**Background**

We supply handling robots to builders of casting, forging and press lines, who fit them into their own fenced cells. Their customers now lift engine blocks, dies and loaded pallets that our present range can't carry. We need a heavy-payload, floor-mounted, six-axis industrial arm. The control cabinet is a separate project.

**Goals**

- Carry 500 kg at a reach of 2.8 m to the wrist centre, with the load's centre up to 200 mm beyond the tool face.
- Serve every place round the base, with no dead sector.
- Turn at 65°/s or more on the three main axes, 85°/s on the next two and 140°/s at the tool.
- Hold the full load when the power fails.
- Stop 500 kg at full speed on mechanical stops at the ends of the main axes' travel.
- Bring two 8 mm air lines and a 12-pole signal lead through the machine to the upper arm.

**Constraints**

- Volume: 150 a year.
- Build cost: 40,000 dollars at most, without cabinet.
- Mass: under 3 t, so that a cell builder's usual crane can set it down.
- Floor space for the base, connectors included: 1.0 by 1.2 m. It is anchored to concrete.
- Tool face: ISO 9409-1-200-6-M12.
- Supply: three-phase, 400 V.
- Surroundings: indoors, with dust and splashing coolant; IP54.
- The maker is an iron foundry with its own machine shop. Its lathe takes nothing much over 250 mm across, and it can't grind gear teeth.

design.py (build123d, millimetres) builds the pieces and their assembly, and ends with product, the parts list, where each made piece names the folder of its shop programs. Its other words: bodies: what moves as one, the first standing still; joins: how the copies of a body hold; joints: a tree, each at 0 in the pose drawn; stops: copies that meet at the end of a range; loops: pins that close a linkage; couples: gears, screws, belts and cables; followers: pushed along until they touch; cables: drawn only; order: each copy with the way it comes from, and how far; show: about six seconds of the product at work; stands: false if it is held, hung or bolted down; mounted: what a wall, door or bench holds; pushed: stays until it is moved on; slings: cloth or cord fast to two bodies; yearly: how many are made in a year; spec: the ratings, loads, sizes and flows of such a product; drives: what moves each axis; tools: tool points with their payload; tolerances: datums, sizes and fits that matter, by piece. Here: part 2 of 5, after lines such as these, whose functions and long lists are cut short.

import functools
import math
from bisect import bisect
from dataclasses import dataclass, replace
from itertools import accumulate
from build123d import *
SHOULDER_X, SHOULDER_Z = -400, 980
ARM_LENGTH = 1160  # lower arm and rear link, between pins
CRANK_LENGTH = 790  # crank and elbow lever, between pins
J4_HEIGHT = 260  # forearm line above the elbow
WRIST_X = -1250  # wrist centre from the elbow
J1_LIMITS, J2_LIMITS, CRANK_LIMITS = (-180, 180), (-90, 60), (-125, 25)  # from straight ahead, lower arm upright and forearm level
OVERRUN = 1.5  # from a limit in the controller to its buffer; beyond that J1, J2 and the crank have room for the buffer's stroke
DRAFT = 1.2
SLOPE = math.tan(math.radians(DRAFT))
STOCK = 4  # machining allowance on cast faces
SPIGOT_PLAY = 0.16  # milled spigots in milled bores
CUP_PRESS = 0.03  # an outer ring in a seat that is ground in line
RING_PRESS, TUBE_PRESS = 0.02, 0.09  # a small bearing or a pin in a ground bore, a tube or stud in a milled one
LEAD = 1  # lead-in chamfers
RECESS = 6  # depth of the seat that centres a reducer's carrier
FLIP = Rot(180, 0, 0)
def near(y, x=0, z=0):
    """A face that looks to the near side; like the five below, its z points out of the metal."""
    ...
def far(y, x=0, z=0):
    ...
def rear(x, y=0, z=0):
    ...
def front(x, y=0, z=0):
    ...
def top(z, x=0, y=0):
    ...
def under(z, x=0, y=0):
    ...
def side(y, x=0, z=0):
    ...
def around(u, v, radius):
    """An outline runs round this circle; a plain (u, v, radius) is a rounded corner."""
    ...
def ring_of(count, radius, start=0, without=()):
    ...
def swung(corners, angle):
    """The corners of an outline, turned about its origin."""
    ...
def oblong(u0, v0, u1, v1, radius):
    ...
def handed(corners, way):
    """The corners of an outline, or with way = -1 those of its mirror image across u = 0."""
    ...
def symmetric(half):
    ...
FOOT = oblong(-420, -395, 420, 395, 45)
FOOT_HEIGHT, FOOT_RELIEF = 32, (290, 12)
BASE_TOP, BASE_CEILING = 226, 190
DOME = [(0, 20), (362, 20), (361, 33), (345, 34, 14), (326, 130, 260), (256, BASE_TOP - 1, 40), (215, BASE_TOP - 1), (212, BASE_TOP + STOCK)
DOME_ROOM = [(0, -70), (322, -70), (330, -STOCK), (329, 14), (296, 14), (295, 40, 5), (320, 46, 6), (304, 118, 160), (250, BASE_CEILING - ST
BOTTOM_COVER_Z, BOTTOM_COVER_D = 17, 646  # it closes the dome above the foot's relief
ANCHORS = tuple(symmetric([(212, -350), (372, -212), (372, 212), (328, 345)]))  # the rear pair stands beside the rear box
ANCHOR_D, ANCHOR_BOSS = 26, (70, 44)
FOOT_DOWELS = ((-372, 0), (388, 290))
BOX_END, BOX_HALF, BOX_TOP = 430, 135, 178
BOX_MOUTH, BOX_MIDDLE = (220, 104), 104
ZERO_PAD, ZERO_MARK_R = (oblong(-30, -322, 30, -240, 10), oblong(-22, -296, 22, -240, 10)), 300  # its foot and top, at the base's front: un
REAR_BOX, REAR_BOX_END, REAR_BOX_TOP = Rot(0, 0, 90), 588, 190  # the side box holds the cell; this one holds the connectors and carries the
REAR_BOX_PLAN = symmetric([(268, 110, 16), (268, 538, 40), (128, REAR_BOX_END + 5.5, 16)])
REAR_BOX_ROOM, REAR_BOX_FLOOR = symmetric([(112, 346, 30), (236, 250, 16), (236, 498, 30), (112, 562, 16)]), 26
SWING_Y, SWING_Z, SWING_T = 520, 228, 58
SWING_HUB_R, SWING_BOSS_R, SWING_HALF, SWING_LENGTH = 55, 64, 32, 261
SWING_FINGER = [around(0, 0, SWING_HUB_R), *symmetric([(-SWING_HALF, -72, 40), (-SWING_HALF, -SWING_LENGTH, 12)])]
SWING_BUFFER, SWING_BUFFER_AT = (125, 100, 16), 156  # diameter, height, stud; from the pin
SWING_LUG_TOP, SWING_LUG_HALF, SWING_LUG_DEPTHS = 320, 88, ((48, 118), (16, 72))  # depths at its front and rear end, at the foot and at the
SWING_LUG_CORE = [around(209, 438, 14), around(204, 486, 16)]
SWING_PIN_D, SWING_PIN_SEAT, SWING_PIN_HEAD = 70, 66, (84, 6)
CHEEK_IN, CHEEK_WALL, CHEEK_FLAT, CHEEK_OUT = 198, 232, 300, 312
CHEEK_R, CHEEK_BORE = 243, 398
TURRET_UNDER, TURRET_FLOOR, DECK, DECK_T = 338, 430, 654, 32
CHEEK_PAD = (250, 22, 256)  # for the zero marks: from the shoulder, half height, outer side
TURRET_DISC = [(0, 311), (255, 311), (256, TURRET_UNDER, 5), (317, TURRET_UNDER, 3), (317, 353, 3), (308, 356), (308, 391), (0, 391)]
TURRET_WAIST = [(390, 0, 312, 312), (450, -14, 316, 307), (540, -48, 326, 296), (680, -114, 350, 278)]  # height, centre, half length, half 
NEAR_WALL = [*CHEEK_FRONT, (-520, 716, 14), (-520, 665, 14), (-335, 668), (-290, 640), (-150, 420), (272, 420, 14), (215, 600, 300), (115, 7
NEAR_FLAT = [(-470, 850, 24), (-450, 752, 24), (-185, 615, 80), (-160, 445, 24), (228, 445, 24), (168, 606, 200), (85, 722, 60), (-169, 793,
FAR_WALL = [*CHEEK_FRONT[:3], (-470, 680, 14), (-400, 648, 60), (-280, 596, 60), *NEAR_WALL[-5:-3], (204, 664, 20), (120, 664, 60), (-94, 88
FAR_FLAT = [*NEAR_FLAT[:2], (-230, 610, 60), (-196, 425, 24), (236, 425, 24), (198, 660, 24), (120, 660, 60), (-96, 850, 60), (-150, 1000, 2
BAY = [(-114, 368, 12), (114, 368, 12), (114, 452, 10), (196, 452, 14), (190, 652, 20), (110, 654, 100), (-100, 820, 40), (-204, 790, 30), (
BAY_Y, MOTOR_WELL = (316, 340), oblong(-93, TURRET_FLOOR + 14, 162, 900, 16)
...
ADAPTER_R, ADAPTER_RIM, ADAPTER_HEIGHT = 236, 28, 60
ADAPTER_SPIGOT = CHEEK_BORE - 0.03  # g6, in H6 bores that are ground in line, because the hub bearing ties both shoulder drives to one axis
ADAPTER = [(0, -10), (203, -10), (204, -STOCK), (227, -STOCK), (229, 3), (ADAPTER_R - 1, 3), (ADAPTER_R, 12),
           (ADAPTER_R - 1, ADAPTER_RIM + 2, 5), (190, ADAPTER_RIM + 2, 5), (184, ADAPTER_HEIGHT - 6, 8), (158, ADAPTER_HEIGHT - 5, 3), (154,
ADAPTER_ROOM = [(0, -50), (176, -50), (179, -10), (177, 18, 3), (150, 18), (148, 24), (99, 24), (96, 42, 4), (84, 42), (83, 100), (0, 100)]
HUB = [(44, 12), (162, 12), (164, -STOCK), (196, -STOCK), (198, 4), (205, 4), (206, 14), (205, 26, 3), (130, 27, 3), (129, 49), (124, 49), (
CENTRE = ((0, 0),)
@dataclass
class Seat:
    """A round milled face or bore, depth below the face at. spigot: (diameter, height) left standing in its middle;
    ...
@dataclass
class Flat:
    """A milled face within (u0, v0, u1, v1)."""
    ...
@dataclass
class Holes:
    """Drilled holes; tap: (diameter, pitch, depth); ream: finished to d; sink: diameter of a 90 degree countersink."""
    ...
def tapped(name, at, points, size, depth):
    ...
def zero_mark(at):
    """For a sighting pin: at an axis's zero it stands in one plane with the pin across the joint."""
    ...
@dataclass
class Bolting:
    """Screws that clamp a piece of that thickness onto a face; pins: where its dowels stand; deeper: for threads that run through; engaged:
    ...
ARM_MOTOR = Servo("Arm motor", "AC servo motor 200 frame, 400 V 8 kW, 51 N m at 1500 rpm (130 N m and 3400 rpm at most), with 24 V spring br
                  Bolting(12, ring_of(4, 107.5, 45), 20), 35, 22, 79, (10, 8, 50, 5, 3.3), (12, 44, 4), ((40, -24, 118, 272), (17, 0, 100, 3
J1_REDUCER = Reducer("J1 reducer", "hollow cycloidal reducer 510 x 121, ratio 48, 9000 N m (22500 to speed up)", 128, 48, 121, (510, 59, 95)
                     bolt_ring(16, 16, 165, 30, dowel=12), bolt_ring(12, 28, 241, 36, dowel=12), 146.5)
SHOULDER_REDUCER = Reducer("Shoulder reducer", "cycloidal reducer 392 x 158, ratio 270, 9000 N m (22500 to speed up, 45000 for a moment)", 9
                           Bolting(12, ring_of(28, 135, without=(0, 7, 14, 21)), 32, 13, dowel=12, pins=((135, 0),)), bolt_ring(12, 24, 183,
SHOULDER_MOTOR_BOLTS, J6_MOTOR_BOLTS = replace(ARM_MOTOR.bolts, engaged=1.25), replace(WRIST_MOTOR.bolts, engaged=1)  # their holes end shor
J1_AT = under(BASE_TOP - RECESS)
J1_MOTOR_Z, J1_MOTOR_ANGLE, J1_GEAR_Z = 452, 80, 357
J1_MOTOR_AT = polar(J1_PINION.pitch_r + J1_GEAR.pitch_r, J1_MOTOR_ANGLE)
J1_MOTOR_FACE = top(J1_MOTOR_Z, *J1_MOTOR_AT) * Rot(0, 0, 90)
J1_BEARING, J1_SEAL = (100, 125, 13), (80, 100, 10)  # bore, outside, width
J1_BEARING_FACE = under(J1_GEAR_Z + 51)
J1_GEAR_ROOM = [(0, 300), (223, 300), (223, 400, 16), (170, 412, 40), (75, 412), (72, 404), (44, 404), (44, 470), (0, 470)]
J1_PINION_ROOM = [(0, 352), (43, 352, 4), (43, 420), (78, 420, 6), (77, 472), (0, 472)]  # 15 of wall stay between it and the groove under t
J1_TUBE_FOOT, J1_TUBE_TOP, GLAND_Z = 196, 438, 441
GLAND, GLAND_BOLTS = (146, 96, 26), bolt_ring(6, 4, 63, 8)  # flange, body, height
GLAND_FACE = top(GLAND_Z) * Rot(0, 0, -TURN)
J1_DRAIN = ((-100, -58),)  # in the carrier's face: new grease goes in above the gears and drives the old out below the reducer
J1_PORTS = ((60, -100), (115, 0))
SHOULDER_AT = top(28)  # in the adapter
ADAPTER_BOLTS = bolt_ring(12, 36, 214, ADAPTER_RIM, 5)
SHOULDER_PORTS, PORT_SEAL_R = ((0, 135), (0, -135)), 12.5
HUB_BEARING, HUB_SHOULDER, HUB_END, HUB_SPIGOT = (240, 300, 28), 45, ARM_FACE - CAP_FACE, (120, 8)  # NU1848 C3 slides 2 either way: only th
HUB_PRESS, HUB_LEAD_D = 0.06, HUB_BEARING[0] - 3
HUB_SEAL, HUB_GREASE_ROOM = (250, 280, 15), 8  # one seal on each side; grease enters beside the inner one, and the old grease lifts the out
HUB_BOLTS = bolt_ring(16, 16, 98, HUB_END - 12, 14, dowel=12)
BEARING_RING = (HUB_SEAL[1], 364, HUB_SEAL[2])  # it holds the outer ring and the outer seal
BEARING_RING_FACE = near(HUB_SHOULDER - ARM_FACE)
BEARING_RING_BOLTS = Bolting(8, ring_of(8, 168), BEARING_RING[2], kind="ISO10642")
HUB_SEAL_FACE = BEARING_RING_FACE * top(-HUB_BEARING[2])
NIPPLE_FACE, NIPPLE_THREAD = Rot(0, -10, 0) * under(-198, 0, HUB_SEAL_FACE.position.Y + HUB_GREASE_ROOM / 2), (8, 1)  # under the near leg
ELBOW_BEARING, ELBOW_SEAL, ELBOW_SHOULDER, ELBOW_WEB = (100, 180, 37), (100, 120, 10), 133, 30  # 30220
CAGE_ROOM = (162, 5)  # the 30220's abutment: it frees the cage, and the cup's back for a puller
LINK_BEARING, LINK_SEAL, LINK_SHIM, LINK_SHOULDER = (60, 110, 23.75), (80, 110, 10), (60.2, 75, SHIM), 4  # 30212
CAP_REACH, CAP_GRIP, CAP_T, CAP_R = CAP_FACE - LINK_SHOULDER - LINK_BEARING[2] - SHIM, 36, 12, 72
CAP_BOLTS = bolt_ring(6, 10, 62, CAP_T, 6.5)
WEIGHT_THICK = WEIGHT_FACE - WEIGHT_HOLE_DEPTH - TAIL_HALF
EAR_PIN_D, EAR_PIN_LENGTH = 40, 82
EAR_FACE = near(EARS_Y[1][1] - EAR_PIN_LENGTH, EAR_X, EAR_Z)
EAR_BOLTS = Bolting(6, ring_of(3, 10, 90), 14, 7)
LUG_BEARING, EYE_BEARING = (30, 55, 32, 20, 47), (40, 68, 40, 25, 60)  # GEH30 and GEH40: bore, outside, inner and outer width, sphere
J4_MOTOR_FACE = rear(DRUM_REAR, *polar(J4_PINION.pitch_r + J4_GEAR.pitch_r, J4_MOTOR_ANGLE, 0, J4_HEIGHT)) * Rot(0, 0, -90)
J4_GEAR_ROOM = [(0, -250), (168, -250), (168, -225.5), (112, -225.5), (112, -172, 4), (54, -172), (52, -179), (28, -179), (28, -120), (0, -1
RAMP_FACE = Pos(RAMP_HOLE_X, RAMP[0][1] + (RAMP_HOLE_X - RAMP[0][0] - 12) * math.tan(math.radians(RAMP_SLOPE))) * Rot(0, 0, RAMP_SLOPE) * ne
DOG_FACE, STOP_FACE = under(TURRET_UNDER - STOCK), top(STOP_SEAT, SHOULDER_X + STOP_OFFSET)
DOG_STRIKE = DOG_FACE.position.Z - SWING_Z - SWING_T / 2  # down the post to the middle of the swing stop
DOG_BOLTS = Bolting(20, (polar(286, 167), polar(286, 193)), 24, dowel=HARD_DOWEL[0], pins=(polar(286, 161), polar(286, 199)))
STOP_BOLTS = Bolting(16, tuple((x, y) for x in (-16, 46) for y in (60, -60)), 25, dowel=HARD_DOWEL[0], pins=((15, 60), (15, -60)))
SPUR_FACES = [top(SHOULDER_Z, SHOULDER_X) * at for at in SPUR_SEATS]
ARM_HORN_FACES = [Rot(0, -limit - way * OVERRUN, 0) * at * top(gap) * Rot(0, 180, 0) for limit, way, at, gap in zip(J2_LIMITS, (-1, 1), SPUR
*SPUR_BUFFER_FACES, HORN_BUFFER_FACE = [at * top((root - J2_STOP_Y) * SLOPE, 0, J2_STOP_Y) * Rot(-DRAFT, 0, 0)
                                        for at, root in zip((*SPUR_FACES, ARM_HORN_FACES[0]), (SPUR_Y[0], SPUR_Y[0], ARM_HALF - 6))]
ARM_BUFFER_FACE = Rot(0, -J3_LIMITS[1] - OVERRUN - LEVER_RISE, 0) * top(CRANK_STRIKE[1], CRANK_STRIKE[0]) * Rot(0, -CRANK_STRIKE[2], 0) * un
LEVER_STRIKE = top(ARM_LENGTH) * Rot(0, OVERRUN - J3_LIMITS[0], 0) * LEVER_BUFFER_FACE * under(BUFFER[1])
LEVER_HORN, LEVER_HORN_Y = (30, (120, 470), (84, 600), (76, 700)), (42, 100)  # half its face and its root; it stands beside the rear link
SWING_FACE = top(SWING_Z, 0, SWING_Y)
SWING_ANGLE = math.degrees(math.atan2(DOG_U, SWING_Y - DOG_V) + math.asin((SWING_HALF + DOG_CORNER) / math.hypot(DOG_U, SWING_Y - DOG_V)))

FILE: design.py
SWING_LUG_FACES = [SWING_FACE * Rot(0, 0, way * SWING_ANGLE) * face(way * (SWING_HALF + SWING_BUFFER[1]), -SWING_BUFFER_AT, SWING_T / 2) for way, face in ((1, front), (-1, rear))]
SWING_BUFFER_FACES = [at * Rot(-DRAFT, 0, 0) for at in SWING_LUG_FACES]
BOTTOM_COVER_FACE, BOTTOM_COVER_BOLTS = under(BOTTOM_COVER_Z), Bolting(6, ring_of(12, BOTTOM_COVER_D / 2 - 13, 15), 3, kind="ISO7380")
RIM_FACES = [side(j * RIM_LUG_Y, i * RIM_LUG_X, RIM_LUG_Z) for j in (-1, 1) for i in (-1, 1)]
RIM_BOLTS = Bolting(10, ((-32, 0), (32, 0)), RIM_PLATE[2], kind="ISO10642")
SIDE_COVER_FACE, GUARD_FACE, POINTER_FACE = (near(y, x, z) for x, y, z in (SIDE_COVER_AT, GUARD_AT, POINTER_AT))
SIDE_COVER_BOLTS = Bolting(6, ((-150, -70), (-50, -70), (50, -70), (142, -70), (97, 42), (-10, 76), (-150, 76), (-150, 0)), 3, kind="ISO7380")
GROMMET_AT, GROMMET = (8, -12), (36, 50, 62)  # bore, panel hole, outside
GUARD_BOLTS = Bolting(6, ((0, -34), (0, 34)), GUARD_T, kind="ISO7380")
CLAMP_FACE, CLAMP_PLATE = near(-ARM_HALF - 3, ARM_SLOT[0], 388), [(-42, -44, 5), (42, -44, 5), (42, -16, 4), (33, -12, 4), (33, 44, 6), (-33, 44, 6), (-33, -12, 4), (-42, -16, 4)]
CLAMP_BOLTS = Bolting(6, ((-30, -30), (30, -30)), 3, kind="ISO7380")
HARNESS_CLAMP = (42, 52, 24, 62)  # bore, outside, width, stand-off
HARNESS_CLAMP_BOLT = Bolting(6, ((0, 26),), 3, kind="ISO7380")
FITTING_FACE = Rot(0, -LEVER_RISE, 0) * near(FITTING_AT[1], FITTING_AT[0], FITTING_AT[2])
FITTING_BOLTS = Bolting(6, ((-82, 24), (-76, -28), (-10, -57), (88, -29), (88, 11), (-22, 53)), 4, kind="ISO7380")
AIR_OUTLETS, TOOL_SOCKET = ((-28, 28), (-24, -12)), ((42, 0),)
BRACKET_FACE = far(RIB_HALF)
HARNESS_BRACKET = [(0, 256, 8), (0, 146, 8), (-60, 146, 20), (-130, 182, 8), (-196, 212, 8), (-210, 276, 20), (-134, 360, 14), (-20, 384, 60), (100, 400, 8), (100, 338, 8), (-72, 338, 12), (-72, 256, 12)]
SADDLE, SADDLE_FACE = (20, 62, 14), near(RIB_HALF, 72, 222) * Rot(0, 0, -28)  # bore, length, width: it holds the sleeve of the J4 leads to the bracket
SADDLE_BOLTS = Bolting(4, ((-24, 0), (24, 0)), 1.5, kind="ISO7380", engaged=1)
BRACKET_TIE = (110, 225)  # x, z where the tool lines are tied, through a slot above and one below
BRACKET_BOLTS = Bolting(10, tuple((-x, z) for x, z in RIB_HOLES[2:]), 3, kind="ISO7380")
POINTER_BOLTS = Bolting(8, ((0, -22), (0, 30)), 10)
DRUM_LUG_FACE, DRUM_LUG_SCREW = top(DRUM_LUG[2], DRUM_LUG[0]), Bolting(12, CENTRE, 0)
BATTERY_FACE, BOX_PLATE = rear(BOX_END, 0, BOX_MIDDLE), oblong(-131, -70, 131, 70, 6)
CONNECTOR_FACE = REAR_BOX * rear(REAR_BOX_END, 0, BOX_MIDDLE)
CONNECTOR_BOLTS = Bolting(6, ((-120, -44), (-120, 44), (120, -44), (120, 44), (0, 61), (0, -61)), 4, kind="ISO7380")
# bulkhead housings of sizes 24 B (power) and 16 B (signals) to EN 175301-801, so that neither hood fits the other
SOCKETS, SOCKET_SPANS = ((-28, 27), (-42, -27)), (130, 103)  # places, and lengths between their screws
SOCKET_WIDTH, SOCKET_HEIGHT, SOCKET_DEPTH, SOCKET_CUTOUT = 43, 27, 14, 35
SOCKET_BOLTS = [Bolting(4, tuple((i * span / 2, j * 16) for i in (1, -1) for j in (1, -1)), 4) for span in SOCKET_SPANS]
AIR_INLETS, DRAIN_PORT, EARTH_STUD = ((86, 0), (86, -33)), ((86, 33),), ((46, -28),)
EARTH_LUG, BASE_EARTH, ARM_EARTH = (6.4, 12, 1, 22), under(BASE_CEILING - STOCK, -50, 190) * Rot(0, 0, -90), near(ARM_HALF - ARM_WALL, -70, 310) * Rot(0, 0, -90)  # bore, outside, thickness, reach
BOARD_AT, BOARD, BOARD_HOLES, STANDOFF = 58, (80, 80, 1.6), ((-35, -35), (35, -35), (35, 35), (-35, 35)), 25
BOARD_PLUG, CELL_HOLDER, HOLDER_PEGS = (-28, -22), (-26, 14), ((2.75, 6), (49.25, -6))
CELL_WINDOW_AT, CELL_WINDOW, CELL_COVER = (BOARD_AT, 11), (62, 38, 6), (88, 52, 6)  # the cell is changed through it with the cabinet on
CELL_COVER_FACE, CELL_COVER_BOLTS = top(CONNECTOR_BOLTS.thick, *CELL_WINDOW_AT), Bolting(4, ((-37, 0), (37, 0)), 3, engaged=1)
PANEL_THREAD, PORT_THREAD, PLUG_THREAD, PANEL_HOLE = (16, 1.5), (20, 1.5), (10, 1), 16.5
PANEL_NUT, EARTH_NUT, EARTH_WASHER = (16, 24, 8), (6, 10, 5.2), (6.1, 11.8, 1.6)  # bore, across, thickness
EARTH_SCREW = Bolting(6, CENTRE, EARTH_WASHER[2] + EARTH_LUG[2])
TRUNK_CLAMP_X, TRUNK_CLAMP = 210, (54, 66, 24, 94)  # bore, outside, width, stand-off
TRUNK_CLAMP_FACE = REAR_BOX * under(BASE_CEILING - STOCK, TRUNK_CLAMP_X) * Rot(0, 0, 90)
ELBOW_CLAMP_AT, ELBOW_CLAMP = (-90, 108), (38, 48, 24, COLUMN_WAY_HALF)
NECK_CLAMP_AT, NECK_CLAMP = (-575, 100), (36, 46, 24, 28)  # x and y; J4 winds a coil of the leads between these two clamps
ELBOW_CLAMP_FACE, NECK_CLAMP_FACE = far(COLUMN_WAY_HALF, *ELBOW_CLAMP_AT), far(NECK_CLAMP_AT[1], NECK_CLAMP_AT[0])
# The harness crosses J2 in a conduit, beside the crank's hub. A clamp on the far cheek and one on the far leg both aim it at the axis
CONDUIT_D, CONDUIT_Y = 38, 108
TURRET_CLAMP, LEG_CLAMP = ((CONDUIT_D, CONDUIT_D + 10, 24, wall - CONDUIT_Y) for wall in (CHEEK_IN, LEG_FAR))
TURRET_CLAMP_FACE, LEG_CLAMP_FACE = top(SHOULDER_Z, SHOULDER_X) * Rot(0, -33, 0) * far(CHEEK_IN, 0, -350), Rot(0, -18, 0) * far(LEG_FAR, 0, 214)
COUPLER_X, COUPLERS = -700, ((22, 76), (16, 76))  # diameter and length of the J6 leads' couplers, which a hand reaches through the forearm's side
COUPLER_CLAMP_FACE = far(56, COUPLER_X - COUPLERS[0][1] / 2, J6_LEADS[0][1])
LEAD_BUSH, TURRET_BUSH, LEVER_BUSH = (9, 25), (36, 56), (56, 66)  # bore and hole: the plugs pass the holes, and the bushes are slit
# each line's diameter, and its place in the arm's bundle: power and encoder of each axis, two air tubes, the tool's lead, the lower arm's earth
BUNDLE = {"J1": ((14,), (8,)), "J2": ((14,), (8,)), "J3": ((14,), (8,)), "J4": ((9, -10, -10), (7, -10, 0)),
          "J5": ((9, 0, 10), (7, 10, 10)), "J6": ((9, 0, 0), (7, -10, 10)), "air": ((8, 10, 0), (8, 10, -10)), "tool": ((7, 0, -10),), "earth": ((5, -16, 0),)}
# radius and angle of each in the trunk through J1, where the three thick power leads lie innermost
TRUNK_PLACES = {"J1": ((9, 30), (22, 14)), "J2": ((9, 150), (22, 42)), "J3": ((9, 270), (22, 318)), "J4": ((22, 69), (22, 97)),
                "J5": ((22, 125), (22, 152)), "J6": ((22, 208), (22, 180)), "air": ((22, 235), (22, 291)), "tool": ((22, 263),), "earth": ((22, 346),)}
J4_PORTS = [rear(DRUM_REAR + 7, y, J4_HEIGHT + z) for y, z in ((-46, 78), (-46, -78))]
J5_PORTS = [face(way * 152.5, WRIST_X, -212) for face, way in ((top, 1), (under, -1))]
J6_PORTS = [Rot(a, 0, 0) * top(BARREL[1][0], J6_MOTOR_X - 12) for a in (0, -120)]


# ---------------------------------------------------------------- shapes that the castings are built from
def outline(corners, inset=0.0, radius=0):
    """A face bounded by straight lines and tangent arcs, drawn in by inset."""
    nodes = [(Vector(c[0], c[1]), c[2] if len(c) > 2 else radius, len(c) > 3) for c in corners]
    pairs = list(zip(nodes, nodes[1:] + nodes[:1]))
    hand = -1 if sum(a[0].cross(b[0]).Z for a, b in pairs) < -1e-6 else 1
    normals = []
    for (p, rp, round_p), (q, rq, round_q) in pairs:
        tilt = math.degrees(math.asin((rp * round_p - rq * round_q) / (q - p).length))
        normals.append((q - p).normalized().rotate(Axis.Z, hand * (tilt - 90)))
    arcs = []
    for k, (p, r, is_round) in enumerate(nodes):
        before, after = normals[k - 1], normals[k]
        bend = hand * math.degrees(math.atan2(before.cross(after).Z, before.dot(after)))
        bend = bend % 360 if is_round else bend
        middle, r = before.rotate(Axis.Z, hand * bend / 2), math.copysign(r, bend)
        if r == 0:
            arcs.append([p - middle * (inset / middle.dot(before))])
        else:
            centre = p if is_round else p - middle * (r / middle.dot(before))
            arcs.append([centre + n * (r - inset) for n in (before, middle, after)])
    edges = []
    for arc, following in zip(arcs, arcs[1:] + arcs[:1]):
        edges += [Edge.make_three_point_arc(*arc)] if len(arc) > 1 else []
        edges.append(Edge.make_line(arc[-1], following[0]))
    return Face(Wire(edges))


def drawn(corners, at, height, edge=0, inset=0.0, to=None):
    """An outline raised from a face with the foundry's draft, or to a second outline, its far edge rounded."""
    taper = 0 if to else abs(height) * math.tan(math.radians(DRAFT))
    ends = [outline(corners, inset, edge + 6), Pos(0, 0, height) * outline(to or corners, inset + taper, edge + 6)]
    solid = Solid.make_loft([end.outer_wire() for end in ends], ruled=True)
    if edge:
        solid = solid.fillet(edge, solid.faces().sort_by(Axis.Z)[-1 if height > 0 else 0].edges())
    return at * solid


def slab(corners, y0, y1, edge=0, inset=0.0):
    """A side view (x, z), drawn from y0 to y1."""
    return drawn(corners, near(y0), y0 - y1, edge, inset)


def both_ways(corners, half, edge=0, near_half=None):
    """A side view, drawn to both sides of the parting at y = 0."""
    return slab(corners, 0, -(near_half or half), edge) + slab(corners, 0, half, edge)


def buttress(at, half, *corners):
    """The side view of a rib that ends in a stop's face."""
    ends = [(at * Pos(x, 0)).position for x in (-half, half)]
    return [*[(p.X, p.Z, 6) for p in ends], *corners]


def boss(at, radius, height, edge=0):
    """A round boss or core print with draft."""
    return spun([(0, 0), (radius, 0), (radius - abs(height) * math.tan(math.radians(DRAFT)), height, edge), (0, height)], at)


def spun(profile, at=Location()):
    """A profile (radius, height) turned about the z of a face."""
    return at * Solid.revolve(Plane.XZ * outline(profile), 360, Axis.Z)


def end_print(at, radius, length=70):
    """The print of a core that covers a round end face lying across the parting."""
    return spun([(0, 0), (radius - 2, 0), (radius + 24, 12), (radius + 24, length - 0.12 * radius), (0, length + 0.2 * radius)], at)


def section(x, y0, y1, half, near_power, far_power):
    """A full oval across x, each half leaning in from the parting."""
    edges = []
    for depth, power in ((y0, near_power), (y1, far_power)):
        lean = abs(depth) * math.tan(math.radians(DRAFT))
        turns = [k * math.pi / 400 for k in range(401)]
        rise = [abs(math.sin(t)) ** (2 / power) if 0 < k < 400 else 0 for k, t in enumerate(turns)]
        fine = [Vector(x, depth * r, (half - lean * r) * math.copysign(abs(math.cos(t)) ** (2 / power), math.cos(t))) for t, r in zip(turns, rise)]
        run = [0, *accumulate((b - a).length for a, b in zip(fine, fine[1:]))]
        spots = [(bisect(run, s := run[-1] * k / 12) - 1, s) for k in range(1, 12)]
        points = [fine[0], *(fine[i] + (fine[i + 1] - fine[i]) * ((s - run[i]) / (run[i + 1] - run[i])) for i, s in spots), fine[-1]]
        ways = [Vector(0, way * depth, -lean).normalized() * (run[-1] / 12) for way in (1, -1)]
        edges.append(Edge.make_spline(points, ways, parameters=list(range(13)), scale=False))
    return Wire(edges)


def flowing(rows):
    return Solid.make_loft([section(*row) for row in rows])


def waist(wall=0):
    return Solid.make_loft([Wire([Pos(x, 0, z) * Edge.make_ellipse(a - wall + 0.5, b - wall)]) for z, x, a, b in TURRET_WAIST])


def cover_outline(inset=0):
    return [around(x, 0, r - inset) for x, r in COVER_ENDS]


@dataclass
class Casting:
    """What the pattern leaves in the sand, what the cores keep free, and the pads and ribs that the cores themselves mould."""
    skin: Part
    cores: Part = None
    pads: tuple = ()

    @functools.cached_property
    def raw(self):
        with BuildPart() as raw:
            add(self.skin)
            if self.cores:
                add(self.cores, mode=Mode.SUBTRACT)
            if self.pads:
                add(self.pads)
        return raw.part


# ---------------------------------------------------------------- castings, with their machining stock
def swing_lug(at, way):
    """The abutment behind a J1 buffer, whose back slopes down to the box's side wall."""
    foot, head = (handed([(-SWING_LUG_HALF - more, 0, 4), (SWING_LUG_HALF + more, 0, 4), (SWING_LUG_HALF + more, ahead, 8), (-SWING_LUG_HALF - more, behind, 30)], way)
                  for (ahead, behind), more in zip(SWING_LUG_DEPTHS, (0, -22)))
    below = at.position.Z - REAR_BOX_TOP + 10
    return drawn(foot, at * Pos(0, -below) * Rot(-90, 0, 0), SWING_LUG_TOP + STOCK + 1 - at.position.Z + below, to=head)


@functools.cache
def base_casting():
    with BuildPart() as skin:
        add(drawn(FOOT, top(-STOCK), FOOT_HEIGHT + STOCK, 4))
        add(spun(DOME))
        add(drawn(oblong(180, -BOX_HALF - 4, BOX_END + 5.5, BOX_HALF + 4, 16), top(-STOCK), BOX_TOP + STOCK, 6))
        add(drawn(REAR_BOX_PLAN, top(-STOCK), REAR_BOX_TOP + STOCK, 6))
        add([boss(top(20, x, y), ANCHOR_BOSS[0] / 2, ANCHOR_BOSS[1] - 20, 4) for x, y in ANCHORS])
        add(boss(top(REAR_BOX_TOP - 8, 0, SWING_Y), SWING_BOSS_R, SWING_Z + STOCK - REAR_BOX_TOP + 8))
        add(drawn(ZERO_PAD[0], top(100), BASE_TOP - 102, 4, to=ZERO_PAD[1]))
        add([swing_lug(at, way) for at, way in zip(SWING_BUFFER_FACES, (1, -1))])
    with BuildPart() as cores:
        add(spun(DOME_ROOM))
        for turn, end in ((Rot(), BOX_END), (REAR_BOX, REAR_BOX_END)):
            add(drawn(oblong(200, -BOX_MOUTH[0] / 2, end + 40, BOX_MOUTH[0] / 2, 16), turn * top(BOX_MIDDLE - BOX_MOUTH[1] / 2), BOX_MOUTH[1], 8))
            add(drawn(oblong(end + 2, -BOX_HALF + 15, end + 90, BOX_HALF - 15, 10), turn * top(-STOCK), BOX_TOP - 12))
        add(drawn(REAR_BOX_ROOM, top(REAR_BOX_FLOOR), BOX_MIDDLE + BOX_MOUTH[1] / 2 - REAR_BOX_FLOOR - 10, 10))
        add([drawn(handed(SWING_LUG_CORE, way), top(BOX_MIDDLE), SWING_Z - BOX_MIDDLE, 5) for way in (1, -1)])
        add(drawn(oblong(-FOOT_RELIEF[0] / 2, -440, FOOT_RELIEF[0] / 2, -200, 16), top(-STOCK), FOOT_RELIEF[1] + STOCK, 8))
    return Casting(skin.part, cores.part)

@functools.cache
def turret_casting():
    deck_beam = [drawn(DECK_BEAM[0], near(0), way * (CHEEK_WALL - 3), to=DECK_BEAM[1]) for way in (1, -1)]
    spur_pockets = [slab(corners, mouth, CHEEK_WALL - 2, 5) for corners, mouth in zip(SPUR_POCKETS, (CHEEK_OUT, SPUR_Y[0] - 6))]
    with BuildPart() as skin:
        add(waist() & both_ways(oblong(-600, 300, 500, DECK + 10, 20), 340))
        add(spun(TURRET_DISC))
        add(deck_beam)
        for way, wall, flat in ((-1, NEAR_WALL, NEAR_FLAT), (1, FAR_WALL, FAR_FLAT)):
            add(slab(wall, way * (CHEEK_IN - 8), way * CHEEK_WALL, 8))
            add(slab(flat, way * (CHEEK_IN - 6), way * CHEEK_FLAT, 18))
            add(boss(side(way * (CHEEK_IN - 4), SHOULDER_X, SHOULDER_Z), CHEEK_R, CHEEK_OUT + STOCK - CHEEK_IN + 4, 8))
            add(slab(oblong(SHOULDER_X - CHEEK_PAD[0], SHOULDER_Z - CHEEK_PAD[1], SHOULDER_X - 220, SHOULDER_Z + CHEEK_PAD[1], 6), way * (CHEEK_IN - 2), way * CHEEK_PAD[2], 3))
            lug = oblong(way * RIM_LUG_X - 68, RIM_LUG_Z - 36, way * RIM_LUG_X + 68, RIM_LUG_Z + 36, 12)
            add(both_ways(lug, RIM_LUG_Y + STOCK, 3))
        add(slab(BAY, CHEEK_WALL + 20, BAY_Y[1], 6))
        add(slab(SPUR_RIB, CHEEK_IN - 3, CHEEK_FLAT - 6, 6))
        add(spur_pockets[0], mode=Mode.SUBTRACT)
        add(drawn(SIDE_COVER, SIDE_COVER_FACE * Pos(0, 0, -12), 15, inset=-1))
        add(drawn(oblong(-13, -48, 13, 48, 6), GUARD_FACE * Pos(0, 0, -12), 15))
        add([boss(near(-CHEEK_WALL + 4, x, z), 13, 10, 3) for x, z in WALL_BOSSES])
        add(slab(WALL_PAD, 4 - CHEEK_WALL, -CHEEK_WALL - 10, 3))
    with BuildPart() as cores:
        add(waist(22) & Solid.make_box(900, 550, DECK - DECK_T - TURRET_FLOOR, Plane((-500, -275, TURRET_FLOOR))))
        add([*deck_beam, both_ways(oblong(-500, 572, -318, 700, 6), CHEEK_IN), slab(oblong(LEG_POCKET[1][0] - 4, 400, 0, 700, 6), CHEEK_IN - 2, CHEEK_FLAT)], mode=Mode.SUBTRACT)
        add(both_ways(TURRET_CORE, CHEEK_IN))
        add(spun([(303, 360), (440, 360), (440, 436), (303, 436)]) & both_ways(oblong(150, 340, 360, 450, 6), CHEEK_IN + 6))
        add(slab(CHEEK_POCKET, -CHEEK_IN + 10, -CHEEK_FLAT + 22, 10))
        add(slab(FAR_POCKET, CHEEK_IN - 10, CHEEK_FLAT - 22, 10))
        add([spur_pockets[1], both_ways(DECK_POCKET, 64, 8)])
        add(drawn(SIDE_WINDOW, SIDE_COVER_FACE * Pos(0, 0, -60), 110))
        add(slab(LEG_POCKET, CHEEK_IN - 12, BAY_Y[0] - 10, 8))
        add(boss(far(BAY_Y[1] - 100, *FAR_CABLE_HOLE[:2]), FAR_CABLE_HOLE[2] / 2 + 1, 150))
        add(slab(MOTOR_WELL, 60, BAY_Y[0]))
        add(Solid.extrude(front(-200) * outline(TURRET_WINDOW), (-300, 0, 0)) & both_ways(oblong(-470, TURRET_FLOOR + 1, -150, 537, 10), 220))
        add([spun([(0, 180), (202, 180), (202, 298), (194, 298), (192, 370), (0, 370)], face(0, SHOULDER_X, SHOULDER_Z)) for face in (near, far)])
        add(end_print(under(311), 255))
        add(spun([(256, 285), (345, 300), (345, 326), (315, TURRET_UNDER), (292, TURRET_UNDER, 4), (290, 378, 10), (258, 378, 10), (256, TURRET_UNDER)]))
        add(spun(J1_GEAR_ROOM))
        add(spun([(0, 366), (204, 366, 8), (204, 398, 8), (0, 398)], Pos(-36, 0)))
        add(spun(J1_PINION_ROOM, Pos(*J1_MOTOR_AT)))
    motor_pad = drawn(oblong(-98, -98, 98, 98, 26), J1_MOTOR_FACE * Pos(0, 0, -36), 36 + STOCK) - boss(top(J1_MOTOR_Z - 50, *J1_MOTOR_AT), 85, 70)
    seal_boss = spun([(44, 420), (80, 420), (77, GLAND_Z + STOCK, 3), (44, GLAND_Z + STOCK)])
    dog_pad = spun([(254, TURRET_UNDER - 2 * STOCK), (313, TURRET_UNDER - 2 * STOCK), (313, 344), (296, 344), (296, 382), (254, 382)]) & both_ways(oblong(-330, 300, -200, 400, 6), 138)
    stop_pad = drawn(STOP_FOOT, STOP_FACE * Pos(0, 0, -10), 10 + STOCK, inset=2)
    spurs = [slab(buttress(at, J2_STOP_HALF, *root), *SPUR_Y, 4) - pocket for at, root, pocket in zip(SPUR_FACES, SPUR_ROOTS, spur_pockets)]
    clamp_boss = boss(TURRET_CLAMP_FACE * under(CHEEK_FLAT - CHEEK_IN - 12), 25, CHEEK_FLAT - CHEEK_IN - 12, 3)
    ears = [slab(EAR, y0, y1, 5) for y0, y1 in EARS_Y]
    return Casting(skin.part, cores.part, (motor_pad, seal_boss, dog_pad, stop_pad, clamp_boss, *spurs, *ears))


@functools.cache
def motor_adapter_casting():
    with BuildPart() as skin:
        add(spun(ADAPTER))
    with BuildPart() as cores:
        add(spun(ADAPTER_ROOM))
    return Casting(skin.part, cores.part)


@functools.cache
def lower_arm_casting():
    x, z, lug_r, boss_r = ARM_EYE
    (slot_x, *slot_ends, slot_r), hole_r = ARM_SLOT, ARM_HOLE[2] / 2
    slot, slot_mouth = ([around(slot_x, height, r) for height in slot_ends] for r in (slot_r, slot_r + ARM_CHAMFER))
    buffer_boss = boss(ARM_BUFFER_FACE * top(-44), STOP_BUFFER[0] / 2 + 3, 44)
    horn_front, horn_rear = (buttress(at, J2_STOP_HALF)[::-1] for at in ARM_HORN_FACES)
    with BuildPart() as skin:
        add(slab(ARM_NEAR, 0, -ARM_HALF, 14))
        add(slab(ARM_FAR, 0, ARM_HALF, 14))
        add(boss(far(ARM_HALF - 10), 204, ARM_FACE + STOCK - ARM_HALF + 10))
        add(boss(far(ARM_FACE + STOCK), 164, -34, 10), mode=Mode.SUBTRACT)
        for way in (1, -1):
            add(spun([(0, -16), (ELBOW_BOSS_R - 4, -16), (ELBOW_BOSS_R - 5, ARM_FACE + STOCK - ARM_HALF, 8), (0, ARM_FACE + STOCK - ARM_HALF)], side(way * ARM_HALF, 0, ARM_LENGTH)))
        add(slab(ARM_LUG, 6 - ARM_HALF, -ARM_FACE, 4))
        add(slab([*horn_front, *horn_rear, *ARM_HORN_HEAD], ARM_HALF - 6, SPUR_Y[1], 3))
        add(slab([(-110, 300), *ARM_HORN_ROOT, (-52, 300)], ARM_HALF - 8, ARM_FACE - 2, 3))
        add(slab(ARM_BEAM, ARM_HALF - 7, ARM_FACE, 8))
        add(slab(ARM_HORN_POCKET, SPUR_Y[1] + 2, ARM_FACE + 10, 6), mode=Mode.SUBTRACT)
        add(both_ways(ARM_BACK_PAD, ARM_HALF - 10, 2))
        add(slab(buttress(LEVER_STRIKE, *LEVER_HORN), *LEVER_HORN_Y, 3))
        add(both_ways(buttress(ARM_BUFFER_FACE * top(-14), 38, (100, 580), (122, 450)), 38, 4))
        add(buffer_boss)
        add(slab([around(0, 0, 110), around(x, z, lug_r)], LEG_NEAR + 10, -ARM_HALF + 2, 8))
        add(boss(near(-ARM_HALF + 8, x, z), boss_r, 40, 10))
        add(slab([around(0, 0, 45), around(*BALANCER_LUG, BALANCER_LUG_R)], LEG_NEAR + 10, BALANCER_Y - BALANCER_LUG_T / 2, 3))
        add(drawn(oblong(-44, -46, 44, 46, 10), CLAMP_FACE * Pos(0, 0, -10), 13))
    with BuildPart() as cores:
        add(both_ways(ARM_ROOM, ARM_HALF - ARM_WALL, 12))
        add(both_ways(ARM_FOOT_GAP, LEG_FAR, 45, -LEG_NEAR))
        add(both_ways(ARM_FORK_GAP, FORK_HALF, 36))
        add(Solid.make_cylinder(ARM_HOLE[2] / 2 + 14, 400, Plane(far(-200, *ARM_HOLE[:2]))), mode=Mode.SUBTRACT)
        add([spun([(0, 0), (hole_r + 3, 0), (hole_r, ARM_HALF - ARM_CHAMFER), (hole_r + ARM_CHAMFER, ARM_HALF - 0.5), (hole_r, 220), (0, 220)], face(0, *ARM_HOLE[:2])) for face in (near, far)])
        add([spun([(0, 100), (54, 100), (55, 137), (86, 137), (83, 250), (0, 250)], face(0, 0, ARM_LENGTH)) for face in (near, far)])
        add([drawn(start, near(y0), y0 - y1, to=end) for start, end, y0, y1 in ((slot, slot, -130, ARM_CHAMFER - ARM_HALF), (slot, slot_mouth, ARM_CHAMFER - ARM_HALF, 0.5 - ARM_HALF),
                                                                               (slot_mouth, slot, 0.5 - ARM_HALF, -ARM_FACE))])
        add(boss(near(LEG_NEAR + 20, *BALANCER_LUG), 68, LEG_NEAR + 20 - BALANCER_Y - BALANCER_LUG_T / 2, 5))
        add(boss(far(LEG_NEAR - 4), HUB_BOSS_R, HUB_BOSS_Y - LEG_NEAR + 4, 4), mode=Mode.SUBTRACT)
        add(boss(near(LEG_NEAR + 20), HUB_SEAL[1] / 2 - STOCK, 130))
        add(buffer_boss, mode=Mode.SUBTRACT)
    return Casting(skin.part, cores.part)


@functools.cache
def crank_hub_casting():
    with BuildPart() as skin:
        add(spun([(0, HUB[0][1]), *HUB[1:-1], (0, HUB[-1][1])]))
    with BuildPart() as cores:
        add(spun([(0, -30), (44, -30), (46, 14), (46, 24, 4), (72, 40, 16), (72, 84, 16), (45, 100, 4), (43, 160), (0, 160)]))
    return Casting(skin.part, cores.part)


@functools.cache
def crank_casting():
    with BuildPart() as skin:
        add(both_ways(CRANK, CRANK_HALF, 12))
        with BuildSketch():
            add(outline(CRANK_RELIEF))
        extrude(amount=200, both=True, mode=Mode.SUBTRACT)
        add(slab(CRANK_POCKET, CRANK_HALF + 2, 12, 10), mode=Mode.SUBTRACT)
        add(slab(CRANK_POCKET, -CRANK_HALF - 2, -12, 10), mode=Mode.SUBTRACT)
        add(both_ways(CRANK_TAIL, TAIL_HALF - 4, 8))
        add(both_ways(WEIGHT_PAD, TAIL_HALF + STOCK))
        for limit, way, root in zip(CRANK_LIMITS, (-1, 1), HORN_ROOTS):
            for corners, far_half, near_half in ((HORN, HORN_HALF, HORN_HALF), (root, HORN_HALF - 6, CAP_FACE - STOCK)):
                horn = handed([(x + HORN_FACE + way * STOP_OFFSET, *rest) for x, *rest in corners], way)
                add(both_ways(swung(horn, limit - LEVER_RISE + way * OVERRUN), far_half, 5, near_half))
    with BuildPart() as cores:
        add(both_ways(CRANK_GAP, LINK_FORK_HALF + 1, 8))
        add(slab(FORK_POCKET, CRANK_HALF + 40, -50, 8))
        add(boss(near(90), 96, 126, 16))
        add([slab(corners, CRANK_HALF, -20, 8) for corners in HORN_POCKETS])
        add([boss(face(0, x), r, 140) for face in (near, far) for x, r in ((0, 56), (CRANK_LENGTH, 37))])
    return Casting(skin.part, cores.part)


@functools.cache
def counterweight_casting(way=-1):
    with BuildPart() as skin:
        add(drawn(WEIGHT_INNER, near(-TAIL_HALF - 6), WEIGHT_FACE - TAIL_HALF - 26, to=WEIGHT_OUTER))
        add(slab(WEIGHT_OUTER, 20 - WEIGHT_FACE, -WEIGHT_FACE, 16))
        add(slab(WEIGHT_FOOT, -TAIL_HALF - 6, -TAIL_HALF + STOCK))
        if way > 0:
            mirror(about=Plane.XZ, mode=Mode.REPLACE)
    with BuildPart() as cores:
        add([slab([around(x, z0, 14), around(x, z1, 14)], 0, way * 150, 6) for x, z0, z1 in WEIGHT_SLOTS])
    return Casting(skin.part, cores.part)


@functools.cache
def rear_link_casting():
    edge = [(half, z, r) for z, half, r in LINK_WAIST]
    with BuildPart() as skin:
        add(both_ways([around(0, 0, LINK_EYE_R), *edge, around(0, ARM_LENGTH, LINK_EYE_R), *[(-x, z, r) for x, z, r in reversed(edge)]], LINK_HALF, 8))
        add([boss(side(way * 10, 0, z), LINK_EYE_R - 10, LINK_EYE_HALF + STOCK - 10) for way in (1, -1) for z in (0, ARM_LENGTH)])
        add([boss(near(4 - LINK_HALF, *at), LINK_BOSS[0], 4 + LINK_BOSS[1], 2) for at in LINK_HOLES])
    with BuildPart() as cores:
        add([boss(face(0, 0, z), 49, 80) for face in (near, far) for z in (0, ARM_LENGTH)])
    return Casting(skin.part, cores.part)


@functools.cache
def elbow_housing_casting():
    axis = rear(0, 0, J4_HEIGHT)
    (buffer_x, _, buffer_z), (lug_x, lug_half, lug_top) = LEVER_BUFFER, DRUM_LUG
    with BuildPart() as skin:
        add(spun(DRUM, axis))
        add(drawn(oblong(-66, -66, 66, 66, 14), J4_MOTOR_FACE * Pos(0, 0, -40), 50))
        add(both_ways(oblong(-300, -50, DRUM_REAR + 8, 600, 10), 240), mode=Mode.INTERSECT)
        add(both_ways(COLUMN, COLUMN_HALF, 10))
        add(both_ways(swung(LEVER, LEVER_RISE), LEVER_HALF, 16))
        add([boss(side(way * 80), 80, HUB_HALF + STOCK - 80) for way in (1, -1)])
        add(drawn(FITTING_PLATE, FITTING_FACE * Pos(0, 0, -24), 27, inset=-2))
        add(drawn(oblong(-24, -40, 22, 50, 8), POINTER_FACE * Pos(0, 0, -24), 27))
        add(slab(swung([(buffer_x + x, z, 8) for x, z in symmetric([(25, buffer_z), (56, 6)])], LEVER_RISE), 30, LEVER_HALF - 2, 3))
        add(both_ways(oblong(lug_x - lug_half, J4_HEIGHT + 200, lug_x + lug_half, lug_top, 8), 26, 4))
    with BuildPart() as cores:
        add(both_ways(COLUMN_WAY, COLUMN_WAY_HALF, 8))
        add(slab(oblong(-141, 212, 40, 415, 10), 20, 140))
        add(both_ways(swung(LEVER_ROOM, LEVER_RISE), LEVER_HALF - 16, 10))
        add(both_ways(swung(LEVER_GAP, LEVER_RISE), LINK_FORK_HALF + 1, 30))
        add(drawn(FITTING_WINDOW, FITTING_FACE * Pos(0, 0, -40), 90))
        add(boss(far(50, *LEVER_CABLE_HOLE[:2]), LEVER_CABLE_HOLE[2] / 2, 100))
        add([boss(side(way * (ELBOW_WEB + STOCK)), 46, 120) for way in (1, -1)])
        add(end_print(front(DRUM_FRONT - STOCK, 0, J4_HEIGHT), DRUM_R))
        add(spun(J4_GEAR_ROOM, axis))
        add(boss(J4_MOTOR_FACE * Pos(0, 0, -66), 28, 90))
    rib_pads = [slab([around(*at, RIB_PAD[0]) for at in pair], 4 - RIB_HALF, -RIB_HALF - RIB_PAD[1], 2) for pair in (RIB_HOLES[:2], RIB_HOLES[2:])]
    return Casting(skin.part, cores.part, (both_ways(RIB, RIB_HALF, 5), both_ways(RIB_FLANGE, RIB_FLANGE_HALF, 6), *rib_pads))


@functools.cache
def forearm_casting():
    (ramp_x0, ramp_y0), (ramp_x1, ramp_y1) = RAMP
    with BuildPart() as prong:
        add(slab(PRONG, -80, ramp_y0 - 10))
        with BuildSketch():
            add(outline([(-1500, -60), (-1500, ramp_y0), (ramp_x0 + 12, ramp_y0, 60), (ramp_x1 + 12, ramp_y1), (ramp_x1 + 12, -60)]))
        extrude(amount=200, both=True, mode=Mode.INTERSECT)
        outer = [f for f in prong.faces() if f.normal_at().Y < -0.7]
        fillet([e for f in outer for e in f.edges() if sum(e in g.edges() for g in outer) == 1], 4)
    with BuildPart() as skin:
        add(flowing(NECK))
        add(spun(FOREARM_ROOT, rear(0)))
        add(prong.part)
        add(slab(cover_outline(), PRONG_OUT + 16, PRONG_OUT - STOCK))
        add(both_ways(oblong(-580, 100, -530, 146, 8), 22, 4))
    with BuildPart() as cores:
        add(flowing(NECK_ROOM))
        add(spun(ROOT_ROOM, rear(0)))
        add(spun([(0, -270), (183, -270), (183, -331, 8), (21.5, -331), (21.5, -370), (0, -370)], rear(0)))
        add(end_print(rear(FOREARM_ROOT[0][1]), ROOT_R))
        add(both_ways(MOTOR_WINDOW, 130, 0, -J5_MOTOR_Y - STOCK))
        add(slab(oblong(NECK_END - 30, -140, -795, 140, 10), SUPPORT_Y + STOCK, 170))
        add(both_ways(oblong(-1450, -200, NECK_END, 200, 30), 150, 12, -PRONG_IN))
        add(boss(near(PRONG_IN + 10, WRIST_X), 114, 48))
        add(boss(near(PRONG_IN + 10, WRIST_X), 138, 17, 3))
        add(boss(near(PRONG_IN, WRIST_X), 32, 90))
        add(slab(cover_outline(COVER_RIM), GEAR_FLOOR, PRONG_OUT - 50))
        add(Solid.make_cylinder(RAMP_HOLE_D / 2, 90, Plane(RAMP_FACE * Pos(0, 0, -88))))
    return Casting(skin.part, cores.part, (boss(NECK_CLAMP_FACE * under(16), 16, 16, 3), boss(COUPLER_CLAMP_FACE * under(24), 13, 24, 3)))


@functools.cache
def forearm_cover_casting():
    with BuildPart() as skin:
        add(drawn(cover_outline(), top(-3, -WRIST_X), COVER_HEIGHT + 3, 4))
    with BuildPart() as cores:
        add([drawn(cover_outline(COVER_RIM), top(-3, -WRIST_X), height, 3) for height in (COVER_HEIGHT - COVER_WALL + 3, -30)])
    return Casting(skin.part, cores.part)


@functools.cache
def wrist_support_casting():
    with BuildPart() as skin:
        add(drawn(SUPPORT, top(-3, -WRIST_X), SUPPORT_T + 3, 6))
    with BuildPart() as cores:
        add([drawn(MOTOR_WINDOW, top(-3, -WRIST_X), height, 5, inset=4) for height in (17, -30)])
    return Casting(skin.part, cores.part)


@functools.cache
def stop_dog_casting():
    with BuildPart() as skin:
        add(drawn(DOG_FOOT, top(-STOCK), DOG_FOOT_T + STOCK, 2))
        add(drawn(DOG_ROOT, top(DOG_FOOT_T - 4), 20, to=DOG_POST))
        add(drawn(DOG_POST, top(DOG_FOOT_T), DOG_HEIGHT + STOCK - DOG_FOOT_T, 2, inset=(DOG_FOOT_T - DOG_STRIKE) * SLOPE))
    return Casting(skin.part)


@functools.cache
def stop_block_casting():
    with BuildPart() as skin:
        add(drawn(STOP_FOOT, top(-STOCK), STOP_FOOT_T + STOCK, 2))
        add(drawn(STOP_POST, top(STOP_FOOT_T - 6), STOP_POST_TOP + STOCK - STOP_FOOT_T + 6, 2))
    return Casting(skin.part)


@functools.cache
def swing_stop_casting():
    with BuildPart() as skin:
        add([drawn(SWING_FINGER, top(SWING_T / 2), way * (SWING_T / 2 + 3), 2) for way in (1, -1)])
    return Casting(skin.part)


@functools.cache
def wrist_housing_casting():
    x0, x1, pad_r, pad_half = BARREL_PAD
    with BuildPart() as skin:
        add(spun(BARREL, rear(0)))
        add(spun([*WRIST_HUB[:-1], (29, 88), (29, 110), (0, 114)], far(0)))
        add([boss(Rot(-angle, 0, 0) * near(12 - BARREL_BOSS_TOP, x), r, 12, 4) for x, angle, r in BARREL_BOSSES])
        add(spun([(100, x0), (pad_r, x0, 2), (pad_r, x1, 2), (100, x1)], rear(0)) & slab(oblong(x0 - 10, -pad_half, x1 + 10, pad_half, 4), -80, -130))
    with BuildPart() as cores:
        add(spun([(0, -240), (91, -240), (91, -184, 5), (50, -184), (50, J6_MOTOR_X + STOCK), (89, J6_MOTOR_X + STOCK, 3), (89, -138, 8), (60, -110), (0, -110)], rear(0)))
        add([drawn(oblong(J6_MOTOR_X + 10, -72, 190, 72, 20), top(0), way * 71, 14) for way in (1, -1)])
        add(drawn(oblong(-12, -42, 180, 42, 16), top(-20), -150))
        add(end_print(front(BARREL[0][1]), BARREL[1][0]))
    return Casting(skin.part, cores.part)

# ---------------------------------------------------------------- what is machined on each casting
def machined(blank, features):
    with BuildPart() as piece:
        add(blank)
        if features:
            add([solid for feature in features for solid in feature.solids()], mode=Mode.SUBTRACT, clean=False)
    return piece.part


def grease_ports(faces, depth):
    return [Holes("grease port", at, CENTRE, 9, depth, (*PLUG_THREAD, 12)) for at in faces]


def fork_bores(x, z):
    """Both sides of a fork that takes the rear link."""
    faces = [side(way * CAP_FACE, x, z) for way in (-1, 1)]
    return [f for at in faces for f in (Seat("cap land", at, 2 * CAP_R + 4, over=14), Seat("cap bore", at, LINK_SEAL[0], CAP_FACE - LINK_FORK_HALF + 2, LEAD, ground=True), *CAP_BOLTS.threaded(at))]


def centre_gear_seats(at, bearing, seal):
    return [Seat("bearing land", at, bearing[1] + 30), Seat("bearing seat", at, bearing[1], bearing[2], 0.5), Seat("inner ring relief", at, bearing[1] - 7, bearing[2] + 2, over=0),
            Seat("seal seat", at * Pos(0, 0, -bearing[2] - 2), seal[1], seal[2] + 1, LEAD)]


def buffer_thread(at, buffer):
    return tapped("buffer thread", at, CENTRE, buffer[2], 17)


def weight_bolts(way):
    return Bolting(20, tuple((-way * x, z) for x, z in WEIGHT_HOLES), WEIGHT_THICK, deeper=4)


def weight_face(at, way):
    u0, u1 = sorted((-way * 1060, -way * 1340))
    return Flat("counterweight joint", at, (u0, -90, u1, 182), 5)


def counterweight_cuts(way):
    bolts = weight_bolts(way)
    return [weight_face((near if way > 0 else far)(way * TAIL_HALF), -way), Seat("screw wells", side(way * WEIGHT_FACE), WEIGHT_HOLE_D, WEIGHT_HOLE_DEPTH, over=2, points=bolts.points),
            *bolts.clear(side(way * TAIL_HALF))]


DRAIN_FACE = under(BASE_CEILING - 2)
BASE_CUTS = [
    Flat("foot", under(0), (-435, -REAR_BOX_END - 22, 452, 410)),
    *[Flat("lug top", top(SWING_LUG_TOP, way * 200), (-60, 350, 60, 530), 10) for way in (1, -1)],
    *J1_REDUCER.carrier_seat(J1_AT, 434),
    Seat("cable tube seat", top(BASE_TOP - RECESS), J1_SEAL[0], BASE_TOP - RECESS - J1_TUBE_FOOT, LEAD),
    Seat("anchor faces", top(ANCHOR_BOSS[1] - STOCK), ANCHOR_BOSS[0] + 2, points=ANCHORS),
    Seat("anchor holes", Rot(0, 180, 0), ANCHOR_D, ANCHOR_BOSS[1] + 0.5, over=1, points=ANCHORS),
    Holes("floor dowels", top(FOOT_HEIGHT), FOOT_DOWELS, 20, FOOT_HEIGHT + 3, ream=True),
    Flat("battery plate seat", BATTERY_FACE, (-152, -126, 152, 90), 12), *CONNECTOR_BOLTS.threaded(BATTERY_FACE),
    Flat("connector plate seat", CONNECTOR_FACE, (-156, -126, 156, 100), 12), *CONNECTOR_BOLTS.threaded(CONNECTOR_FACE),
    Seat("bottom cover seat", BOTTOM_COVER_FACE, BOTTOM_COVER_D + 6, over=4), *BOTTOM_COVER_BOLTS.threaded(BOTTOM_COVER_FACE),
    Seat("swing stop face", SWING_FACE, 2 * SWING_BOSS_R + 4), Seat("swing pin seat", SWING_FACE, SWING_PIN_D, SWING_PIN_SEAT, LEAD),
    *[buffer_thread(at, SWING_BUFFER) for at in SWING_BUFFER_FACES],
    Seat("drain face", DRAIN_FACE, 28, points=J1_DRAIN), Holes("drain port", DRAIN_FACE, J1_DRAIN, 14.5, 34, (*PANEL_THREAD, 16)),
    tapped("trunk clamp thread", TRUNK_CLAMP_FACE, CENTRE, 8, 16), *EARTH_SCREW.threaded(BASE_EARTH), zero_mark(near(-ZERO_MARK_R, 0, BASE_TOP - 20)),
]
TURRET_CUTS = [
    *J1_REDUCER.case_seat(J1_AT, 516), *centre_gear_seats(J1_BEARING_FACE, J1_BEARING, J1_SEAL),
    Seat("dog seat", DOG_FACE, 640, over=STOCK + 1, keep=515), *DOG_BOLTS.threaded(DOG_FACE),
    Flat("motor seat", J1_MOTOR_FACE, (-103, -103, 103, 103)), Seat("motor pilot", J1_MOTOR_FACE, ARM_MOTOR.pilot, 7, 0.5), *ARM_MOTOR.bolts.threaded(J1_MOTOR_FACE),
    Flat("stop seat", STOP_FACE, (-54, -88, 76, 88)), *STOP_BOLTS.threaded(STOP_FACE),
    Seat("gland face", GLAND_FACE, GLAND[0] + 14, over=6), *GLAND_BOLTS.threaded(GLAND_FACE),
    Seat("plug faces", top(TURRET_FLOOR), 30, 2, over=2, points=J1_PORTS), Holes("grease ports", top(TURRET_FLOOR - 2), J1_PORTS, 18.5, 24, (*PORT_THREAD, 20)),
    *[f for at in (side(way * CHEEK_OUT, SHOULDER_X, SHOULDER_Z) for way in (-1, 1))
      for f in (Seat("cheek face", at, 2 * CHEEK_R + 4), Seat("cheek bore", at, CHEEK_BORE, 16, LEAD, ground=True), *ADAPTER_BOLTS.threaded(at))],
    *[f for at in RIM_FACES for f in (Flat("rim lug", at, (-74, -42, 74, 42)), *RIM_BOLTS.threaded(at))],
    Flat("cover face", SIDE_COVER_FACE, (-208, -88, 170, 98)), *SIDE_COVER_BOLTS.threaded(SIDE_COVER_FACE), *GUARD_BOLTS.threaded(GUARD_FACE),
    tapped("accessory threads", near(-CHEEK_WALL - 6), WALL_BOSSES, 8, 16),
    Seat("balancer pin bore", far(EARS_Y[1][1], EAR_X, EAR_Z), EAR_PIN_D, EAR_PIN_LENGTH, LEAD), *EAR_BOLTS.clear(EAR_FACE),
    *[buffer_thread(at, SHOULDER_BUFFER) for at in SPUR_BUFFER_FACES], tapped("clamp thread", TURRET_CLAMP_FACE * FLIP, CENTRE, 8, 16),
    *[zero_mark(front(SHOULDER_X - CHEEK_PAD[0], way * (CHEEK_IN + 16), SHOULDER_Z)) for way in (1, -1)],
]
ADAPTER_CUTS = [
    Seat("spigot end", under(-RECESS), CHEEK_BORE + 14), Seat("cheek face and spigot", under(0), 460, spigot=(ADAPTER_SPIGOT, RECESS), ground=True),
    *SHOULDER_REDUCER.carrier_seat(SHOULDER_AT, 350, ground=True),
    Seat("motor face", top(ADAPTER_HEIGHT), 320), Seat("motor pilot", top(ADAPTER_HEIGHT), ARM_MOTOR.pilot, 7, 0.5, ground=True), *SHOULDER_MOTOR_BOLTS.threaded(top(ADAPTER_HEIGHT)),
    *ADAPTER_BOLTS.clear(top(0), spot=True), Holes("grease ports", top(ADAPTER_HEIGHT), SHOULDER_PORTS, 18.5, 33, (*PORT_THREAD, 18)),
]
J2_AT = far(ARM_FACE + SHOULDER_REDUCER.flange[2])
LUG_FACE = near(BALANCER_Y - BALANCER_LUG_T / 2, *BALANCER_LUG)
LOWER_ARM_CUTS = [
    *SHOULDER_REDUCER.case_seat(J2_AT, 412),
    Seat("ring recess", near(-ARM_HALF), BEARING_RING[1] + SPIGOT_PLAY, BEARING_RING[2], LEAD), Seat("hub bearing seat", BEARING_RING_FACE, HUB_BEARING[1] - CUP_PRESS, HUB_BEARING[2], LEAD, ground=True),
    *BEARING_RING_BOLTS.threaded(BEARING_RING_FACE), Seat("hub seal seat", HUB_SEAL_FACE, HUB_SEAL[1], HUB_GREASE_ROOM + HUB_SEAL[2], LEAD),
    Holes("grease way", NIPPLE_FACE, CENTRE, 7, 60, (*NIPPLE_THREAD, 10)),
    buffer_thread(HORN_BUFFER_FACE, SHOULDER_BUFFER), tapped("clamp thread", LEG_CLAMP_FACE * FLIP, CENTRE, 8, 16),
    *[f for way in (1, -1) for f in (Seat("elbow boss", side(way * ARM_FACE, 0, ARM_LENGTH), 2 * ELBOW_BOSS_R),
                                    Seat("elbow bearing seat", side(way * ARM_FACE, 0, ARM_LENGTH), ELBOW_BEARING[1] - CUP_PRESS, ARM_FACE - ELBOW_SHOULDER, LEAD, ground=True),
                                    Seat("cage room", side(way * ELBOW_SHOULDER, 0, ARM_LENGTH), *CAGE_ROOM, over=0),
                                    Seat("elbow seal seat", side(way * (ELBOW_SHOULDER - CAGE_ROOM[1]), 0, ARM_LENGTH), ELBOW_SEAL[1], ELBOW_SEAL[2] + 4, LEAD))],
    Flat("clamp seat", CLAMP_FACE, (-54, -56, 54, 56), 5), *CLAMP_BOLTS.threaded(CLAMP_FACE),
    Seat("balancer bearing seat", LUG_FACE, LUG_BEARING[1] - RING_PRESS, (BALANCER_LUG_T + LUG_BEARING[3]) / 2, LEAD, ground=True),
    Seat("bore behind its shoulder", LUG_FACE, LUG_BEARING[1] - 5, BALANCER_LUG_T + 1, over=0),
    buffer_thread(ARM_BUFFER_FACE, STOP_BUFFER), *EARTH_SCREW.threaded(ARM_EARTH), zero_mark(front(-203.5, ARM_FACE - 14)),
    tapped("accessory thread", near(LEG_FAR), ((-170, 30),), 10, 16),
]
HUB_JOINT, HUB_IN_CRANK = top(HUB_END) * FLIP, far(-ARM_FACE)
HUB_CUTS = [
    *SHOULDER_REDUCER.case_seat(under(-SHOULDER_REDUCER.flange[2]), 398), *HUB_BOLTS.clear(HUB_JOINT),
    Seat("spigot end", top(HUB_END + HUB_SPIGOT[1]), 136), Seat("crank face and spigot", top(HUB_END), 262, spigot=(HUB_SPIGOT[0] - SPIGOT_PLAY, HUB_SPIGOT[1])),
    Seat("lead to the bearing seat", top(HUB_SHOULDER + 27), 296, spigot=(HUB_LEAD_D, HUB_END - HUB_SHOULDER - 27)),
    Seat("bearing seat", top(HUB_SHOULDER), 296, over=0.5, spigot=(HUB_BEARING[0] + HUB_PRESS, 27)),
    Seat("seal track", top(HUB_SHOULDER - HUB_SEAL[2] - 1), 296, over=0.5, spigot=(HUB_SEAL[0], HUB_SEAL[2] + 1), ground=True),
    zero_mark((Rot(0, -LEVER_RISE, 0) * HUB_IN_CRANK).inverse() * front(-206, 14 - ARM_FACE)),
]
CRANK_CUTS = [
    Seat("hub face", near(-CAP_FACE), 2 * HUB_BOSS_R + 10), Seat("hub pilot", near(-CAP_FACE), HUB_SPIGOT[0], HUB_SPIGOT[1] + 2, LEAD), *HUB_BOLTS.threaded(HUB_IN_CRANK * HUB_JOINT),
    *fork_bores(CRANK_LENGTH, 0),
    *[f for way in (-1, 1) for f in (weight_face(side(way * TAIL_HALF), way), *weight_bolts(way).threaded(side(way * TAIL_HALF)))],
]
LINK_CUTS = [
    *[f for at in (side(way * LINK_EYE_HALF, 0, z) for way in (-1, 1) for z in (0, ARM_LENGTH))
      for f in (Seat("eye face", at, 2 * LINK_EYE_R - 16), Seat("bearing seat", at, LINK_BEARING[1] - CUP_PRESS, LINK_EYE_HALF - LINK_SHOULDER, LEAD, ground=True))],
    tapped("dress pack threads", near(-LINK_HALF - LINK_BOSS[1]), LINK_HOLES, 10, 18),
]
